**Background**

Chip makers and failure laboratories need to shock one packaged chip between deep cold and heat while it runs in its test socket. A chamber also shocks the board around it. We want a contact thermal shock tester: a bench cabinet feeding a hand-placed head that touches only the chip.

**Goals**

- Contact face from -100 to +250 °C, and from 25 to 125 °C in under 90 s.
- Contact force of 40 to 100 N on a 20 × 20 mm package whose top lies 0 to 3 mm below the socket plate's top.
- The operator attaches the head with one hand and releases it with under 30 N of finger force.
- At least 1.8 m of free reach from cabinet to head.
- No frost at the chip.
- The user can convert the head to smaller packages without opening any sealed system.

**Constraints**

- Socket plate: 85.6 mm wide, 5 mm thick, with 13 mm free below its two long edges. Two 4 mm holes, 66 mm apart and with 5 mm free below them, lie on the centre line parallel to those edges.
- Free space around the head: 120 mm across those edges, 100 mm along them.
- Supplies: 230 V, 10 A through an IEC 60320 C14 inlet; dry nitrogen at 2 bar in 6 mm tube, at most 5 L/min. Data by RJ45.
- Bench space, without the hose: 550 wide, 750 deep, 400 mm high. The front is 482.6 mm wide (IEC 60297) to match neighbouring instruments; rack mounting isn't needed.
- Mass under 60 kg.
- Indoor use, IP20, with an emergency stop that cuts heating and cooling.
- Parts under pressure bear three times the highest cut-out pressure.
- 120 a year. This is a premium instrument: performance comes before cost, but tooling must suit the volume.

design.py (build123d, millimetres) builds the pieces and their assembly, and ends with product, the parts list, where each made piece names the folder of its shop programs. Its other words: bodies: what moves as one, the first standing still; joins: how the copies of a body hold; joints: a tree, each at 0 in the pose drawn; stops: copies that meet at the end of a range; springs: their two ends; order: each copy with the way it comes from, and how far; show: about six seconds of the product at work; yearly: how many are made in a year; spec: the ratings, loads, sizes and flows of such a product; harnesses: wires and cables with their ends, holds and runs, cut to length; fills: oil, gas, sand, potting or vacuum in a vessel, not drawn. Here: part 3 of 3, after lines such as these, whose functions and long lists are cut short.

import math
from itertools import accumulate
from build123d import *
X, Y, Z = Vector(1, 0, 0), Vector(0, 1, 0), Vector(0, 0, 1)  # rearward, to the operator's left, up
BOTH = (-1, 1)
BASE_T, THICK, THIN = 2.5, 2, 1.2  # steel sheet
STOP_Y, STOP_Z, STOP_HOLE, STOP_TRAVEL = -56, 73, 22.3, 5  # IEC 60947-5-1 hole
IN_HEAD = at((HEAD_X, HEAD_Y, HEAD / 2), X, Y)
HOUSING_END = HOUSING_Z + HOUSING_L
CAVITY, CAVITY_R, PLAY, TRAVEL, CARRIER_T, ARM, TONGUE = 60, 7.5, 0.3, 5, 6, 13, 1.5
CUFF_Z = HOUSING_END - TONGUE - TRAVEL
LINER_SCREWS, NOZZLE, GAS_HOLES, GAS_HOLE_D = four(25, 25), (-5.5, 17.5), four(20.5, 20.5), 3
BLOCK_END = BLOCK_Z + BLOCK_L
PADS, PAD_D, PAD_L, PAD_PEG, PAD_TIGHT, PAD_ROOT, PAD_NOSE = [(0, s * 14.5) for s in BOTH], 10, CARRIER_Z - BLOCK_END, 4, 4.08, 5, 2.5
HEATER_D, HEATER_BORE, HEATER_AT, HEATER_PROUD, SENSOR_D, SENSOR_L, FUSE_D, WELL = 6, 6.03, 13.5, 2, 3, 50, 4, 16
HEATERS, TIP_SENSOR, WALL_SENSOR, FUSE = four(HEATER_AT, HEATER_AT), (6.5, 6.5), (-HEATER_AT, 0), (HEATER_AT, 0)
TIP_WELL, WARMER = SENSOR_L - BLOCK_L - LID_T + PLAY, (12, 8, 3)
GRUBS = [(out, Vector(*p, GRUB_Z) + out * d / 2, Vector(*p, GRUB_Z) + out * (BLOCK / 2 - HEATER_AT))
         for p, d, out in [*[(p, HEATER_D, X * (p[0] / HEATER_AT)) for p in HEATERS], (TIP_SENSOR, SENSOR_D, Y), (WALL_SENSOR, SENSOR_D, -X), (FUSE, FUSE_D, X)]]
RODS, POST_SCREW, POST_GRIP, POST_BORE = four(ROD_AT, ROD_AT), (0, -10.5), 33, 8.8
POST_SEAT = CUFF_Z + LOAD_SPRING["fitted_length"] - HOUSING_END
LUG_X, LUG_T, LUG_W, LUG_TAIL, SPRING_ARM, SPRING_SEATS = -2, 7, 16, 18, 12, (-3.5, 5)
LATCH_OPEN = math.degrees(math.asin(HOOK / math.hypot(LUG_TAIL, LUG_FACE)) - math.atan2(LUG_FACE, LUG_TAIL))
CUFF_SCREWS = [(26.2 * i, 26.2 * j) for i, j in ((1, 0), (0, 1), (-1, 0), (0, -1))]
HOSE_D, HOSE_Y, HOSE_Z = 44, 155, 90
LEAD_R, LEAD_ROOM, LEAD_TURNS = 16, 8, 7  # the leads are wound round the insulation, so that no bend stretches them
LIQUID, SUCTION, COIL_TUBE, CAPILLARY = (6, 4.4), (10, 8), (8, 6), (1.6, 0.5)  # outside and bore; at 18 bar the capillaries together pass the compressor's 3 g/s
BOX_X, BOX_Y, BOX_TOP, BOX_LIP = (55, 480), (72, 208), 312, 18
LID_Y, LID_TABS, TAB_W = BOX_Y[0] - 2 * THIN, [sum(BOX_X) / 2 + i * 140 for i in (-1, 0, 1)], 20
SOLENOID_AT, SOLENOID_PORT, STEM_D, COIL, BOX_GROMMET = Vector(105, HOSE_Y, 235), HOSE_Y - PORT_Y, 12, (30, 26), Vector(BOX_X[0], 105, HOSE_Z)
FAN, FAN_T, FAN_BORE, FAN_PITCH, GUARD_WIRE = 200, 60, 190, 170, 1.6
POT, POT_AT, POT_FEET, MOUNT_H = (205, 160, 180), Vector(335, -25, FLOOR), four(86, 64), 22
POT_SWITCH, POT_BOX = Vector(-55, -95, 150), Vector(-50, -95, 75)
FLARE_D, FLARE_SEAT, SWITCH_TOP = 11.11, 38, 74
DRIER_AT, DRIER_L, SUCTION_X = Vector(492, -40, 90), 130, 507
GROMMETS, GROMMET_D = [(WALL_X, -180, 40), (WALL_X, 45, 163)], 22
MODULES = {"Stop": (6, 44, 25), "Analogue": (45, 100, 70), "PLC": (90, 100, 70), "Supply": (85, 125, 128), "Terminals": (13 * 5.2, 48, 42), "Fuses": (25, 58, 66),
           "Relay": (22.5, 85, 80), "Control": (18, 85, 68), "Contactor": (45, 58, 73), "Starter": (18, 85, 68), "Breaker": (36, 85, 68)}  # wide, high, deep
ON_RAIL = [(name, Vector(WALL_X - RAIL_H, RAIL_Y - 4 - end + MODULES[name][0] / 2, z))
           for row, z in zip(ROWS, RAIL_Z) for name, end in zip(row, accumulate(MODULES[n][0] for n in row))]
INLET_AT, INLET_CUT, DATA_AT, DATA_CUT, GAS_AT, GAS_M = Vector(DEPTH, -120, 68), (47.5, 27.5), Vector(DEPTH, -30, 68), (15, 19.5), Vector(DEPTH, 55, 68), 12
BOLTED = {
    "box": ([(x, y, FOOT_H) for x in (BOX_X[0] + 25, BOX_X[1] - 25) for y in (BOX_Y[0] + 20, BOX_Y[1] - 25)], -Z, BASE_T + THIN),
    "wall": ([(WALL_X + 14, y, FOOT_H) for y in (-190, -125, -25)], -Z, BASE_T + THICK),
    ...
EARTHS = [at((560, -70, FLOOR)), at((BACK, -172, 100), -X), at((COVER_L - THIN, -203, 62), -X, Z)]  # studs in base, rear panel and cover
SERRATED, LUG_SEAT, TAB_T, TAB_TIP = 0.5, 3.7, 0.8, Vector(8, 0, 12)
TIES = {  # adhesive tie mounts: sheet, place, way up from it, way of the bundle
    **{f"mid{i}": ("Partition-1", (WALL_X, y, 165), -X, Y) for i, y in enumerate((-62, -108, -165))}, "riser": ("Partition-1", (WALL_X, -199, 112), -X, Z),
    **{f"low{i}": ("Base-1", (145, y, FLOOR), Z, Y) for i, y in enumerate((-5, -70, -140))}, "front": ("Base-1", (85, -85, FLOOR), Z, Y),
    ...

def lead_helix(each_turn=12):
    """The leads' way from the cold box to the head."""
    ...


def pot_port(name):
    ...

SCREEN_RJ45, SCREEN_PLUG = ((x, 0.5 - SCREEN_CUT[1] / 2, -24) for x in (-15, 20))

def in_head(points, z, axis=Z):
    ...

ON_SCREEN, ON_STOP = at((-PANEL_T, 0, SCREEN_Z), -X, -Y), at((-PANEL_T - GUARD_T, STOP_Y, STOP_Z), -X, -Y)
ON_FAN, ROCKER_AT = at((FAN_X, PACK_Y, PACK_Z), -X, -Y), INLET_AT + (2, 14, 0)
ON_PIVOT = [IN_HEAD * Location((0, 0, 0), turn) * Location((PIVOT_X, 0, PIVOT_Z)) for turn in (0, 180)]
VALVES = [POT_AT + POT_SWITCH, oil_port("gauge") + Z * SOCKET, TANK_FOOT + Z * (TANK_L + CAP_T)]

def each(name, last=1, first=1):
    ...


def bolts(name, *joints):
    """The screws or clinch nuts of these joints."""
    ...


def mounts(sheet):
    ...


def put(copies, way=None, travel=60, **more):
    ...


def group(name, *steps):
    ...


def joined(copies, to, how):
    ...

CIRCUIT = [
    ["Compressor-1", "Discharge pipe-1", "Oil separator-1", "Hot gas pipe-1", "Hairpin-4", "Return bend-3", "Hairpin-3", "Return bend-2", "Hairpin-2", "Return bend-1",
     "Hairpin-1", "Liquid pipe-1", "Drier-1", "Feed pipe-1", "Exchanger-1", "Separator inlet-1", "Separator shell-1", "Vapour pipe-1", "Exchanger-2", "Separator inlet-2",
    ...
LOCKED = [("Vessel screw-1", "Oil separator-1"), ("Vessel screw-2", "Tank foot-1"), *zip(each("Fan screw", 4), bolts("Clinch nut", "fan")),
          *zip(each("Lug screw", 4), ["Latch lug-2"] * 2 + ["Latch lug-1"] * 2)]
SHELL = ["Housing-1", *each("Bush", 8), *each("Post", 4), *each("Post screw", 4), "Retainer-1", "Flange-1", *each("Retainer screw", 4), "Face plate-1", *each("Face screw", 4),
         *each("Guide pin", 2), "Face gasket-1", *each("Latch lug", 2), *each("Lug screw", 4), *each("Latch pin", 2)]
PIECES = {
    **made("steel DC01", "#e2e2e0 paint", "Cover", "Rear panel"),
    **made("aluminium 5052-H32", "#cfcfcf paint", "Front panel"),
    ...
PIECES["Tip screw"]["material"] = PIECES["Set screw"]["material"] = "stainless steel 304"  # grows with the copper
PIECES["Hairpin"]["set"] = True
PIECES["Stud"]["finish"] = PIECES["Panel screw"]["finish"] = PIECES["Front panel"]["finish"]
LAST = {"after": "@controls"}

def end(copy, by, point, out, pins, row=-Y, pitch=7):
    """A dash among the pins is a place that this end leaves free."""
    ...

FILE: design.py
def terminal(copy, place, side, pins):
    """The upper or lower row of the module at that place on the rails."""
    name, middle = ON_RAIL[place]
    width, height, depth = MODULES[name]
    return end(copy, "ferrule", middle + (-depth / 2, 0, side * height / 2), Z * side, pins, pitch=width / len(pins.split()))


def leads(copy, point, pitch, proud=0.5):
    return end(copy, "lead", in_head([point], BLOCK_END + proud)[0].position, X, "1 2", pitch=pitch)


def splice(point):
    """Two crimps in the cuff, where the leads of a part in the head are cut and joined again to change it."""
    out = Vector(point).normalized()
    return {"by": "splice", "at": (IN_HEAD * Pos(out * LEAD_R + Z * (CUFF_Z + 14))).position, "along": X, "row": Z * out.X - Y * out.Y, "pitch": 3}


def ties(*names, rise=9.5):
    return {name: {"tie": f"Tie mount-{i + 1}", "at": Vector(p) + up * rise, "along": along, **LAST} for i, (name, (_, p, up, along)) in enumerate(TIES.items()) if name.rstrip("0123") in names}


def wires(size, amps, *links):
    return [[*link.split(), size, amps] for link in links]


# K1 feeds compressor and heaters; its coil hangs on the stop, both pressure switches and the thermal fuse. K2 runs compressor and fan.
# The stop's second contact breaks the feed valve's coil circuit.
CABINET = {
    "name": "Cabinet", **LAST,
    "ends": {
        "plc": terminal("PLC-1", 2, -1, "- A B P M I0 Q0 Q1 Q2 Q3"), "psu": terminal("Power supply-1", 3, -1, "P P2 M - L N PE"),
        "x": terminal("Terminals-1", 6, -1, "M1 M2 M3 M4 M5 P S3 S4 PE1 PE2 PE3 PE4 PE5"), "f3": terminal("Heater fuses-1", 7, -1, "H"),
        "ssr_in": terminal("Solid state relay-1", 8, 1, "1 A1"), "ssr_out": terminal("Solid state relay-1", 8, -1, "2 A2"),
        "f2_in": terminal("Control breaker-1", 9, 1, "1"), "f2_out": terminal("Control breaker-1", 9, -1, "2"),
        "k1_in": terminal("Contactor-1", 10, 1, "A1 5 3 1"), "k1_out": terminal("Contactor-1", 10, -1, "A2 6 4 2"),
        "k2_in": terminal("Compressor contactor-1", 11, 1, "A1 3 1"), "k2_out": terminal("Compressor contactor-1", 11, -1, "A2 4 2"),
        "q1_in": terminal("Mains breaker-1", 12, 1, "3 1"), "q1_out": terminal("Mains breaker-1", 12, -1, "4 2"),
        "hmi": end("Touch panel-1", "ferrule", (ON_SCREEN * Pos(SCREEN_PLUG)).position, -Z, "P M A B", pitch=5),
        "stop": end("Stop contacts-1", "ferrule", ON_STOP.position + X * 47 - Y * 5, X, "1 2", Z, 20),
        "inlet": end("Mains inlet-1", "spade 4.8", INLET_AT - X * 32, -X, "L N PE", pitch=14),
        **{name: {"on": f"Earth stud-{i + 1}", "by": "ring M4", "at": (EARTHS[i] * Pos(Z * LUG_SEAT)).position, "out": out, "row": row}
           for i, (name, out, row) in enumerate((("earth", -Y, Z), ("panel", -Z, -X)))},
        "cover": {"on": "Earth tab-1", "by": "spade 6.3", "at": (EARTHS[2] * Pos(TAB_TIP)).position, "out": -X, "row": Y},
        "pot": end("Compressor-1", "ferrule", POT_AT + POT_BOX, -Y, "L N PE", X), "fan": end("Fan frame-1", "lead", (ON_FAN * Pos(60, -FAN / 2, FAN_T - 3)).position, -Z, "L N PE", pitch=3),
        "lp": end("Low pressure switch-1", "lead", VALVES[0] + Z * SWITCH_TOP, Z, "1 2", X, 4),
        "hp": end("High pressure switch-1", "lead", VALVES[1] + Z * SWITCH_TOP, Z, "1 2", X, 4),
        "valve": end("Purge valve-1", "lead", GAS_AT + (-22, -30, -10), -Z, "1 2", pitch=4),
    },
    "holds": ties("mid", "riser", "low", "front", "side", "rear") | ties("high", rise=5.5),
    "runs": [
        ["mid0", 47, "mid1", 59, "mid2", 75, "riser", 135, "low2", 75, "low1", 67, "low0", 70, "x"], ["low1", 110, (115, -115, 27), "front", 175, "hmi"], ["front", 85, "stop"],
        ["mid0", 67, "plc"], ["mid0", 60, "ssr_in"], ["mid0", 68, "f2_in"], ["mid1", 63, "k1_in"], ["mid2", 56, "k2_in"], ["mid2", 95, "psu"], ["riser", 85, "q1_in"],
        ["low0", 75, "f3"], ["low1", 67, "ssr_out"], ["low1", 40, "f2_out"], ["low2", 64, "k1_out"], ["low2", 43, "k2_out"], ["low2", 61, "q1_out"],
        ["low2", 155, GROMMETS[0], "side0", 145, "side1", 105, "side2", 65, "rear0", 145, "rear1", 80, "valve"], ["side0", 130, "pot"], ["side0", 325, (240, -170, 230), "lp"],
        ["side1", 375, (350, -208, 100), (340, -208, 230), "hp"], ["rear0", 185, (SUCTION_X, -125, 25), (475, -105, 45), "fan"], ["rear0", 75, "inlet"], ["rear0", 90, "earth"], ["rear0", 100, "panel"],
        ["rear0", 255, (570, -185, 150), "high", 250, (550, -205, 200), (535, -205, 100), "cover"],
    ],
    "wires": [
        *wires("1 mm2 brown", 6, "L inlet.L q1_in.1", "L1 q1_out.2 k1_in.1", "L2 k1_out.2 k2_in.1", "L3 k2_out.2 pot.L"),
        *wires("1 mm2 blue", 6, "N inlet.N q1_in.3", "N1 q1_out.4 k1_in.3", "N2 k1_out.4 k2_in.3", "N3 k2_out.4 pot.N"),
        *wires("0.75 mm2 brown", 1.5, "L1 q1_out.2 psu.L", "L3 k2_out.2 fan.L"), *wires("0.75 mm2 blue", 1.5, "N1 q1_out.4 psu.N", "N3 k2_out.4 fan.N"),
        *wires("1 mm2 green-yellow", 0, "PE inlet.PE earth.1", *[f"PE x.PE{i} {pin}" for i, pin in enumerate(("earth.1", "psu.PE", "pot.PE", "fan.PE", "panel.1"), 1)], "PE panel.1 cover.1"),
        *wires("2.5 mm2 red", 11.7, "+24V psu.P k1_in.5", "+24H k1_out.6 ssr_in.1", "HEAT ssr_out.2 f3.H"), *wires("2.5 mm2 black", 13.5, "0V psu.M x.M1"),
        *wires("2.5 mm2 red", 1.8, "+24V psu.P2 f2_in.1"), *wires("0.5 mm2 600 V red", 1, "+24C f2_out.2 plc.P", "+24C f2_out.2 x.P", "+24C x.P hmi.P"),
        *wires("0.5 mm2 600 V black", 1, "0V x.M2 plc.M", "0V x.M2 hmi.M", "0V x.M3 k1_out.A2", "0V x.M3 k2_out.A2", "0V x.M4 ssr_out.A2", "0V x.M5 valve.2"),
        *wires("0.5 mm2 600 V orange", 0.25, "S0 plc.Q0 stop.1", "S1 stop.2 hp.1", "S2 hp.2 lp.1", "S3 lp.2 x.S3", "S4 x.S4 k1_in.A1", "S4 k1_in.A1 plc.I0"),
        *wires("0.5 mm2 600 V violet", 0.25, "COOL plc.Q1 k2_in.A1", "PULSE plc.Q2 ssr_in.A1", "PURGE plc.Q3 valve.1"),
    ],
    "cables": [{"kind": "2x0.14 screened cable", "d": 3.2, "from": "plc", "to": "hmi", "cores": [["A", "A", "A", "white", 0.05], ["B", "B", "B", "green", 0.05]]}],
}
HELIX = lead_helix()[::-1]
TAPES = range(1, len(HELIX) - 1, 4)  # the points at which the leads are taped into the insulation
PARTS = {**{f"h{i}": p for i, p in enumerate(HEATERS, 1)}, "tip": PADS[1], "wall": WALL_SENSOR, "fuse": FUSE}  # and the side on which each is spliced
LINKS = [  # net, terminal, part and lead, wire size, colour, amps
    *[("HEAT", f"f3.H{i}", f"h{i}.1", "AWG20", "red", 2.9) for i in (1, 2, 3, 4)], *[("0V", f"x.M{i}", f"h{i}.2", "AWG20", "black", 2.9) for i in (1, 2, 3, 4)],
    *[(f"S{i + 2}", f"x.S{i + 2}", f"fuse.{i}", "AWG24", "orange", 0.25) for i in (1, 2)],
    *[(f"T{i}", f"rtd.{i}", lead, "AWG26", "white", 0.001) for i, lead in enumerate(("tip.1", "tip.2", "wall.1", "wall.2"), 1)],
]
HOSE = {
    "name": "Hose", "after": "Hose insulation-1",
    "ends": {
        **{f"h{i}": leads(f"Heater-{i}", p, 2.4, HEATER_PROUD) for i, p in enumerate(HEATERS, 1)},
        "tip": leads("Tip sensor-1", TIP_SENSOR, 1.3), "wall": leads("Wall sensor-1", WALL_SENSOR, 1.3), "fuse": leads("Thermal fuse-1", FUSE, 1.6),
        **{f"to_{name}": splice(p) for name, p in PARTS.items()},
        "dew": end("Dew heater-1", "lead", in_head(PADS, CUFF_Z + WARMER[2])[0].position, X, "1 2", pitch=3),
        "x": terminal("Terminals-1", 6, 1, "M1 M2 M3 M4 M5 P S3 S4 - - - - -") | LAST, "f3": terminal("Heater fuses-1", 7, 1, "H1 H2 H3 H4") | LAST,
        "rtd": terminal("Sensor module-1", 1, -1, "1 2 3 4") | LAST, "plc": terminal("PLC-1", 2, -1, "Q4" + " -" * 9) | LAST,
        "feed": end("Feed coil-1", "lead", (SOLENOID_AT.X, HOSE_Y - COIL[0] / 2, BOX_TOP + COIL[1] / 2), -Y, "1 2", X, 4) | LAST,
        "stop": end("Stop contacts-1", "ferrule", ON_STOP.position + X * 47 + Y * 5, X, "3 4", Z, 20) | LAST,
        "nozzle": {"on": "Carrier-1", "by": "fitting", "at": in_head([NOZZLE], CUFF_Z)[0].position, "out": X},  # the purge tube is pushed into its hole
        "gas": {"on": "Purge valve-1", "by": "fitting", "at": GAS_AT - X * (THICK + 40), "out": -X, **LAST},
        "hmi": {"on": "Touch panel-1", "by": "RJ45", "at": (ON_SCREEN * Pos(SCREEN_RJ45)).position, "out": -Z, "row": Y, **LAST},
        "lan": {"on": "Data socket-1", "by": "RJ45", "at": DATA_AT - X * 30, "out": -X, "row": Y, **LAST},
    },
    "holds": {"neck": {"at": HELIX[0], "along": X},
              **{f"tape{i}": {"by": "tape", "on": "Hose insulation-1", "at": HELIX[i], "along": (HELIX[i + 1] - HELIX[i - 1]).normalized()} for i in TAPES},
              **ties("hose", "box", "top", rise=8.5)},
    "runs": [
        *[[name, lead, f"to_{name}", tail, "neck"] for name, lead, tail in zip(PARTS, (28, 28, 28, 28, 36, 30, 30), (25, 25, 39, 39, 33, 21, 55))],
        ["dew", 45, "neck"], ["nozzle", 43, "neck", 29, "tape1"],
        *[[f"tape{i}", round(Polyline(HELIX[i:j + 1]).length + 1), *HELIX[i + 1:j], f"tape{j}"] for i, j in zip(TAPES, TAPES[1:])],
        [f"tape{TAPES[-1]}", 225, *HELIX[TAPES[-1] + 1:], (78, 122, HOSE_Z), BOX_GROMMET, (32, 105, 112), "hose"],
        ["hose", 140, (45, 70, 185), "box0", 165, GROMMETS[1], "box1", 150, "box2", 120, "box3", 100, "gas"],
        ["box0", 90, "x"], ["box0", 130, "f3"], ["box0", 80, "rtd"], ["box0", 100, "plc"], ["box0", 150, "hmi"], ["box0", 190, "stop"], ["box0", 140, "top", 130, (SOLENOID_AT.X, LID_Y - 5, BOX_TOP + 10), "feed"], ["box3", 140, "lan"],
    ],
    "wires": [
        *[[net, pin, f"to_{lead}", f"{size} PTFE {colour}", amps] for net, pin, lead, size, colour, amps in LINKS],
        *[[net, f"to_{lead}", lead, f"{size} glass white", amps] for net, _, lead, size, _, amps in LINKS],
        *wires("AWG26 PTFE red", 0.35, "+24C x.P dew.1"), *wires("AWG26 PTFE black", 0.35, "0V x.M5 dew.2"),
        *wires("AWG24 PTFE violet", 0.35, "FEED plc.Q4 stop.3", "FEED1 stop.4 feed.1"), *wires("AWG24 PTFE black", 0.35, "0V x.M5 feed.2"),
    ],
    "cables": [{"kind": "PTFE hose 3x2", "d": 3, "from": "gas", "to": "nozzle"}, {"kind": "Cat6 slim patch cable", "d": 4, "from": "hmi", "to": "lan"}],
}

product = {
    "name": "Contact thermal shock tester",
    "yearly": 120,
    "pieces": PIECES,
    "bodies": {"frame": [], "shell": SHELL, "latch 1": ["Latch-1"], "latch 2": ["Latch-2"], "button": ["Stop button-1"], "rocker": ["Rocker-1"], "rotor": ["Fan rotor-1"]},
    "joins": [
        *[[a, b, "solder"] for line in CIRCUIT for a, b in zip(line, line[1:])],  # brazed by torch under nitrogen, the hose's bench joints with a higher-melting filler
        ["Evaporator lid-1", "Evaporator-1", "braze"],
        *[[screw, nut, "glue"] for screw, nut in LOCKED],  # thread locker
        *[[leg, plate, "press"] for leg in each("Hairpin", 4) for plate in ("Fin pack-1", *each("Tube plate", 2))],  # slid in, then expanded with a mandrel
        # Nuts and studs are clinched into the bare sheet before it is coated
        *joined([*bolts("Clinch nut", "rear"), *each("Foot nut", 4), *each("Mount stud", 4), "Earth stud-1"], "Base-1", "press"),
        ["Earth stud-2", "Rear panel-1", "press"], ["Earth stud-3", "Cover-1", "press"],
        *joined(bolts("Clinch nut", "box", "lid", "lid front", "lid rear"), "Cold box-1", "press"),
        *joined(bolts("Clinch nut", "wall", "rails"), "Partition-1", "press"),
        *joined(bolts("Clinch nut", "cover", "front"), "Cover-1", "press"),
        *joined(bolts("Clinch nut", "fan"), "Shroud-1", "press"),
        *[[nut, f"Tube plate-{i // 2 % 2 + 1}", "press"] for i, nut in enumerate(bolts("Clinch nut", "shroud", "duct"))],
        *joined(each("Stud", 2), "Front panel-1", "press"),
        *joined(each("Bush", 8), "Housing-1", "press"), *joined(each("Guide rod", 4) + each("Thrust pad", 2), "Carrier-1", "press"), *joined(each("Guide pin", 2), "Face plate-1", "press"),
        ["Face gasket-1", "Face plate-1", "press"], ["Dew heater-1", "Carrier-1", "glue"],
        *[[f"Latch pin-{i}", f"Latch lug-{i}", "press"] for i in (1, 2)],
        *joined(each("Screen clamp", 4), "Touch panel-1", "clamp"),
        *[[f"End stop-{i}", f"Rail-{(i + 1) // 2}", "clamp"] for i in (1, 2, 3, 4)],
        *joined(["Mains inlet-1", "Data socket-1"], "Rear panel-1", "snap"), ["Screen-1", "Touch panel-1", "glue"],
        *[[f"Tie mount-{i + 1}", sheet, "glue"] for i, (sheet, *_) in enumerate(TIES.values())],
        *joined([*each("Hose clip", 2), "Cuff-1", "Hose spigot-1"], "Hose sleeve-1", "clamp"), ["Hose spigot-1", "Cold box-1", "glue"],
        *joined(each("Pipe clip", 2), "Suction pipe-1", "snap"),
        ["Hose insulation-1", "Return hose-1", "glue"],  # sealed with foil tape at its ends
    ],
    "joints": [
        {"name": "press", "type": "slide", "on": "frame", "moves": "shell", "at": IN_HEAD.position, "axis": -X, "range": [0, TRAVEL]},
        *[{"name": f"latch {i}", "type": "hinge", "on": "shell", "moves": f"latch {i}", "at": pivot.position, "axis": Z * s, "range": [0, LATCH_OPEN]}
          for i, pivot, s in zip((1, 2), ON_PIVOT, BOTH)],
        {"name": "stop", "type": "slide", "on": "frame", "moves": "button", "at": ON_STOP.position, "axis": X, "range": [0, STOP_TRAVEL]},
        {"name": "power", "type": "hinge", "on": "frame", "moves": "rocker", "at": ROCKER_AT, "axis": Y, "range": [0, 18]},
        {"name": "fan", "type": "hinge", "on": "frame", "moves": "rotor", "at": ON_FAN.position, "axis": X},
    ],
    "stops": [{"joint": "press", "at": 0, "between": ["Housing-1", "Carrier-1"]}, {"joint": "press", "at": TRAVEL, "between": ["Post-1", "Carrier-1"]},
              *[{"joint": f"latch {i}", "at": angle, "between": [f"Latch-{i}", on]} for i in (1, 2) for angle, on in ((0, "Flange-1"), (LATCH_OPEN, f"Latch lug-{i}"))]],
    "springs": [
        *[{"copy": copy, "from": ["frame", seat.position], "to": ["shell", head.position]}
          for copy, seat, head in zip(each("Load spring", 4), in_head(RODS, CUFF_Z), in_head(RODS, HOUSING_END + POST_SEAT))],
        *[{"copy": f"Latch spring-{i}", "from": ["shell", (pivot * Pos(SPRING_SEATS[0], 0, SPRING_ARM)).position], "to": [f"latch {i}", (pivot * Pos(SPRING_SEATS[1], 0, SPRING_ARM)).position]}
          for i, pivot in zip((1, 2), ON_PIVOT)],
    ],
    "spec": {
        "range_c": [-100, 250], "volts": 230, "watts": 1100, "ip": 20, "bar": 26, "grams": 53000,
        "mates": [["Mains inlet-1", "IEC 60320 C14"], ["Data socket-1", "RJ45"], ["Purge valve-1", "push-in 6"], ["Access valve-3", "1/4 SAE flare"],
                  ["Face plate-1", "socket plate 85.6 wide and 5 thick under the latches, two holes of 4 at 66 for the pins"], ["Tip-1", "package 20 x 20, its top 0 to 3 under that plate's"]],
        "wetted": sorted({"Evaporator lid-1", *sum(CIRCUIT, [])}), "meets": ["R134a", "R23", "R14", "ester oil"],
        "hot": dict.fromkeys(each("Heater", 4), 310) | dict.fromkeys(["Evaporator-1", "Evaporator lid-1", "Tip-1"], 250) | {"Dew heater-1": 40},
        "flows": [{"of": "refrigerant", "bar": 26, "in": pot_port("discharge") - Y * 3, "out": pot_port("suction") - Y * 3, "bore": CAPILLARY[1]}],
        "loads": [{"in": "Tank shell-1", "bar": 26}, {"in": "Separator shell-1", "bar": 26}, {"on": "Tip-1", "newtons": 100, "way": X}, {"on": "Handle-1", "newtons": 250, "way": Z}],
        "work": [{"drive": "press", "by": "arm", "out": "press", "travel": TRAVEL}],
    },
    "harnesses": [CABINET, HOSE],
    "fills": [{"in": "Cold box-1", "of": "resin", "litres": 0.5},  # polyurethane foam, poured in three lifts after the leak test, with seams and notches taped
              {"in": "Tank shell-1", "of": "refrigerant", "litres": 0.2}],
    "order": [
        put("Base-1"), put(each("Foot nut", 4), Z), put(bolts("Clinch nut", "rear"), path=[-X * 5, Z * 40]), put([*each("Mount stud", 4), "Earth stud-1"], -Z),
        put(each("Foot", 4), -Z), put(each("Foot screw", 4), -Z), put(["Lock washer-1", *mounts("Base-1")], Z), put("Earth nut-1", Z),
        *[group(f"separator {i}", put(f"Separator shell-{i}"), put(f"Separator cap-{2 * i - 1}", -Z), put(f"Separator cap-{2 * i}", Z), put(f"Stage capillary-{i}", -Y)) for i in (1, 2)],
        group("cold box", put("Exchanger-1"),
              *[step for i in (1, 2) for step in (put(f"Separator inlet-{i}", -Y), put(f"@separator {i}", Y, 120), put(f"Vapour pipe-{i}", -Y), put(f"Exchanger-{i + 1}", Y, 80))],
              put(["Warm link-1", "Return link-1"], -Y), put(each("Spacer", 6), Y),
              group("tub", put("Cold box-1"), *[put(bolts("Clinch nut", key), path=[BOLTED[key][1] * -5, -Y * 150]) for key in ("box", "lid", "lid front", "lid rear")],
                    put(["Hose spigot-1", "Box grommet-1"], path=[X * 25, -Y * 150])),
              put("@tub", Y, 160), put(each("Spacer screw", 6), Y), put(mounts("Cold box-1"), -X),
              group("feed", put("Feed valve-1"), put("Valve outlet-1", -Z)), put("@feed", path=[-Z * 32, -Y * 150])),
        put("@cold box", Z), put(bolts("Sheet screw", "box"), -Z),
        group("panel", put("Front panel-1"), put([*each("Stud", 2), *each("Handle", 2), "Collar-1", "Stop guard-1"], -X), put([*each("Handle screw", 4), "Collar nut-1"], X),
              put(["Stop body-1", "Stop button-1"], -X), put("Stop nut-1", X), put("Stop contacts-1", X), put(["Touch panel-1", "Screen-1"], -X, 90),
              put(each("Screen clamp", 4)[::2], path=[-Z * 8, X * 60]), put(each("Screen clamp", 4)[1::2], path=[Z * 8, X * 60])),
        group("flange", put("Flange-1"), put(each("Latch lug", 2), X), put(each("Lug screw", 4), -X),
              *[put(f"{name}-{i}", way) for i, out in ((1, Y), (2, -Y)) for name, way in (("Latch spring", out), ("Latch", out), ("Latch pin", Z))]),
        group("housing", put("Housing-1"), put(each("Bush", 4), -X), put(each("Bush", 8, 5), X), put("Retainer-1", -X), put("@flange", -X, 120), put(each("Retainer screw", 4), -X)),
        group("face", put("Face plate-1"), put([*each("Guide pin", 2), "Face gasket-1"], -X)),
        group("carrier", put("Carrier-1"), put(each("Guide rod", 4) + each("Thrust pad", 2), -X), put("Dew heater-1", X)),
        # The capillary is brazed into the evaporator first, and the hose is drawn over it
        group("hose", put("Evaporator-1"), put("Evaporator lid-1", -X), put("Supply capillary-1", path=[X * 30, Z * 120]), put("Return hose-1", along="Supply capillary-1"),
              *[put(copy, along="Return hose-1") for copy in ("Blanket-1", "@carrier")], put("Manifold-1", path=[X * 50, Z * 120]), put(each("Thread insert", 4), -X),
              put([*each("Heater", 4), "Tip sensor-1", "Wall sensor-1", "Thermal fuse-1"], path=[X * 85, Z * 120]),
              *[put(f"Set screw-{i + 1}", Y * out.X + Z * out.Y) for i, (out, *_) in enumerate(GRUBS)],
              *[put(copy, -X) for copy in [*each("Jacket ring", 3)[::-1], "Liner-1"]], put(each("Liner screw", 4), X), put("Hose insulation-1", in_place="wound"),
              put("Cuff-1", along="Hose insulation-1"), *[put(f"Cuff screw-{i}", path=[X * 20, (Y * x + Z * y) * 4]) for i, (x, y) in enumerate(CUFF_SCREWS, 1)],
              put("Hose sleeve-1", along="Hose insulation-1"), *[put(copy, along="Hose sleeve-1") for copy in ("Hose clip-1", "@panel", "Hose clip-2")]),
        put("@hose", path=[-X * 90, Z * 400]), *[put(pair, path=[X * 15, -Y * 45, Z * 350]) for pair in (each("Lock washer", 5, 4), each("Nut", 2))],
        put("Valve inlet-1", -Y, 80), put("Return loop-1", -Y, 90), *[put(copies, path=[-Y * 30, X * 3.5, Z * 60, -Y * 90]) for copies in ("Hose anchor-1", each("Spacer", 8, 7))],
        put(each("Spacer screw", 8, 7), path=[-X * 21, -Y * 45, Z * 350]), put(each("Spacer screw", 10, 9), path=[X * 12.5, -Y * 120, Z * 350]), put("Feed coil-1", Z),
        put("@housing", -X, 120), put(each("Load spring", 4), X), put(each("Post", 4), X), put(each("Post screw", 4), X),
        put("Tip-1", -X), put(each("Tip screw", 4), -X), put("@face", -X), put(each("Face screw", 4), -X),
        group("tank", put("Tank shell-1"), put("Tank foot-1", -Z), put("Tank top-1", Z), put("Access valve-3", Z)),
        put("@tank", Z, 330), put("Oil separator-1", Z, 330), put(each("Vessel screw", 2), -Z), put(["Access valve-2", "Unloader-1"], Z, 330),
        *[group(f"tube plate {i + 1}", put(f"Tube plate-{i + 1}"), *[put(bolts("Clinch nut", key)[2 * i:2 * i + 2], path=[way * 5, Y * s * 40]) for key, way in (("shroud", X), ("duct", -X))])
          for i, s in enumerate(BOTH)],
        group("shroud", put("Shroud-1"), put(bolts("Clinch nut", "fan"), X, 80)),
        group("rear", put("Fin pack-1"), put("@tube plate 1", -Y), put("@tube plate 2", Y), put(each("Hairpin", 4), Y, 260), put(each("Return bend", 3), -Y),
              put("@shroud", -X, 80), put(bolts("Sheet screw", "shroud"), -X), put(["Fan frame-1", "Fan rotor-1"], -X), put("Fan guard-1", -X), put(each("Fan screw", 4), -X, 70),
              put("Rear panel-1", X), put([*bolts("Sheet screw", "duct"), "Data socket-1", "Earth stud-2"], X), put(["Mains inlet-1", "Rocker-1"], X),
              put(["Purge valve-1", "Lock washer-2"], -X, 150), put(mounts("Rear panel-1"), path=[-X * 5, -Y * 60]), put("Earth nut-2", -X, 150), put("Valve nut-1", X)),
        group("compressor", put("Compressor-1"), put("Access valve-1", Z, 90), put(each("Compressor mount", 4), -Z)),
        put("@compressor", Z, 350), put(each("Mount washer", 4), Z, 330), put(each("Mount nut", 4), Z, 330),
        *[put(copy, path=[-Y * 70, Z * 330]) for copy in ("Suction pipe-1", "Oil pipe-1", "Tank capillary-1", "Feed pipe-1")], put("Drier-1", -Y, 300),
        put("Pipe clip-1", path=[-X * 40, Z * 330]), put("Pipe clip-2", path=[Y * 16, X * 20, Z * 330]), put(each("Vessel screw", 4, 3), -Z),
        put("@rear", path=[X * 70, Z * 350]), put(bolts("Sheet screw", "rear"), X), put(["Liquid pipe-1", "Hot gas pipe-1", "Discharge pipe-1"], -Y, 150),
        group("lid", put("Cold box lid-1"), put(mounts("Cold box lid-1"), -Y)), put("@lid", Z, 350), put(bolts("Sheet screw", "lid"), Z),
        *[put(bolts("Sheet screw", key), path=[BOLTED[key][1] * 10, Z * 250]) for key in ("lid front", "lid rear")],
        put("Unloader pipe-1", Z, 120), put(["Low pressure switch-1", "High pressure switch-1", "Valve cap-1"], Z, 220),
        group("controls", put("Partition-1"), put(bolts("Clinch nut", "wall"), path=[Z * 5, X * 40]), put([*bolts("Clinch nut", "rails"), *each("Grommet", 2)], X),
              put(each("Rail", 2), -X), put(bolts("Sheet screw", "rails"), -X),
              *[put(copy, -Y, 300) for copy in ["End stop-1", "Sensor module-1", "PLC-1", "Power supply-1", "End stop-2", "End stop-3", "Terminals-1", "Heater fuses-1", "Solid state relay-1",
                                                "Control breaker-1", "Contactor-1", "Compressor contactor-1", "Mains breaker-1", "End stop-4"]], put(mounts("Partition-1"), -X)),
        put("@controls", Z, 350), put(bolts("Sheet screw", "wall"), -Z), put("Earth nut-3", path=[Z * 20, -Y * 200]), put("Earth nut-4", path=[-X * 15, -Y * 80]),
        group("cover", put("Cover-1"), put(bolts("Clinch nut", "front"), path=[X * 5, -Z * 350]), put(bolts("Clinch nut", "cover"), path=[-X * 5, -Z * 350]),
              put("Earth stud-3", X), *[put(copy, path=[-X * 20, -Z * 100]) for copy in ("Lock washer-3", "Earth tab-1", "Earth nut-5")]),
        put("@cover", Z, 350), put(each("Panel screw", 4), -X), put(bolts("Sheet screw", "cover"), X),
    ],
    "show": [{"move": {"power": 18}, "seconds": 0.4}, {"light": True, "seconds": 0.5}, {"move": {"latch 1": LATCH_OPEN, "latch 2": LATCH_OPEN}, "seconds": 0.7},
             {"move": {"press": TRAVEL}, "seconds": 0.8}, {"move": {"latch 1": 0, "latch 2": 0}, "seconds": 0.6}, {"move": {"fan": 1440}, "seconds": 2.5, "steady": True},
             {"move": {"stop": STOP_TRAVEL}, "seconds": 0.5}],
}
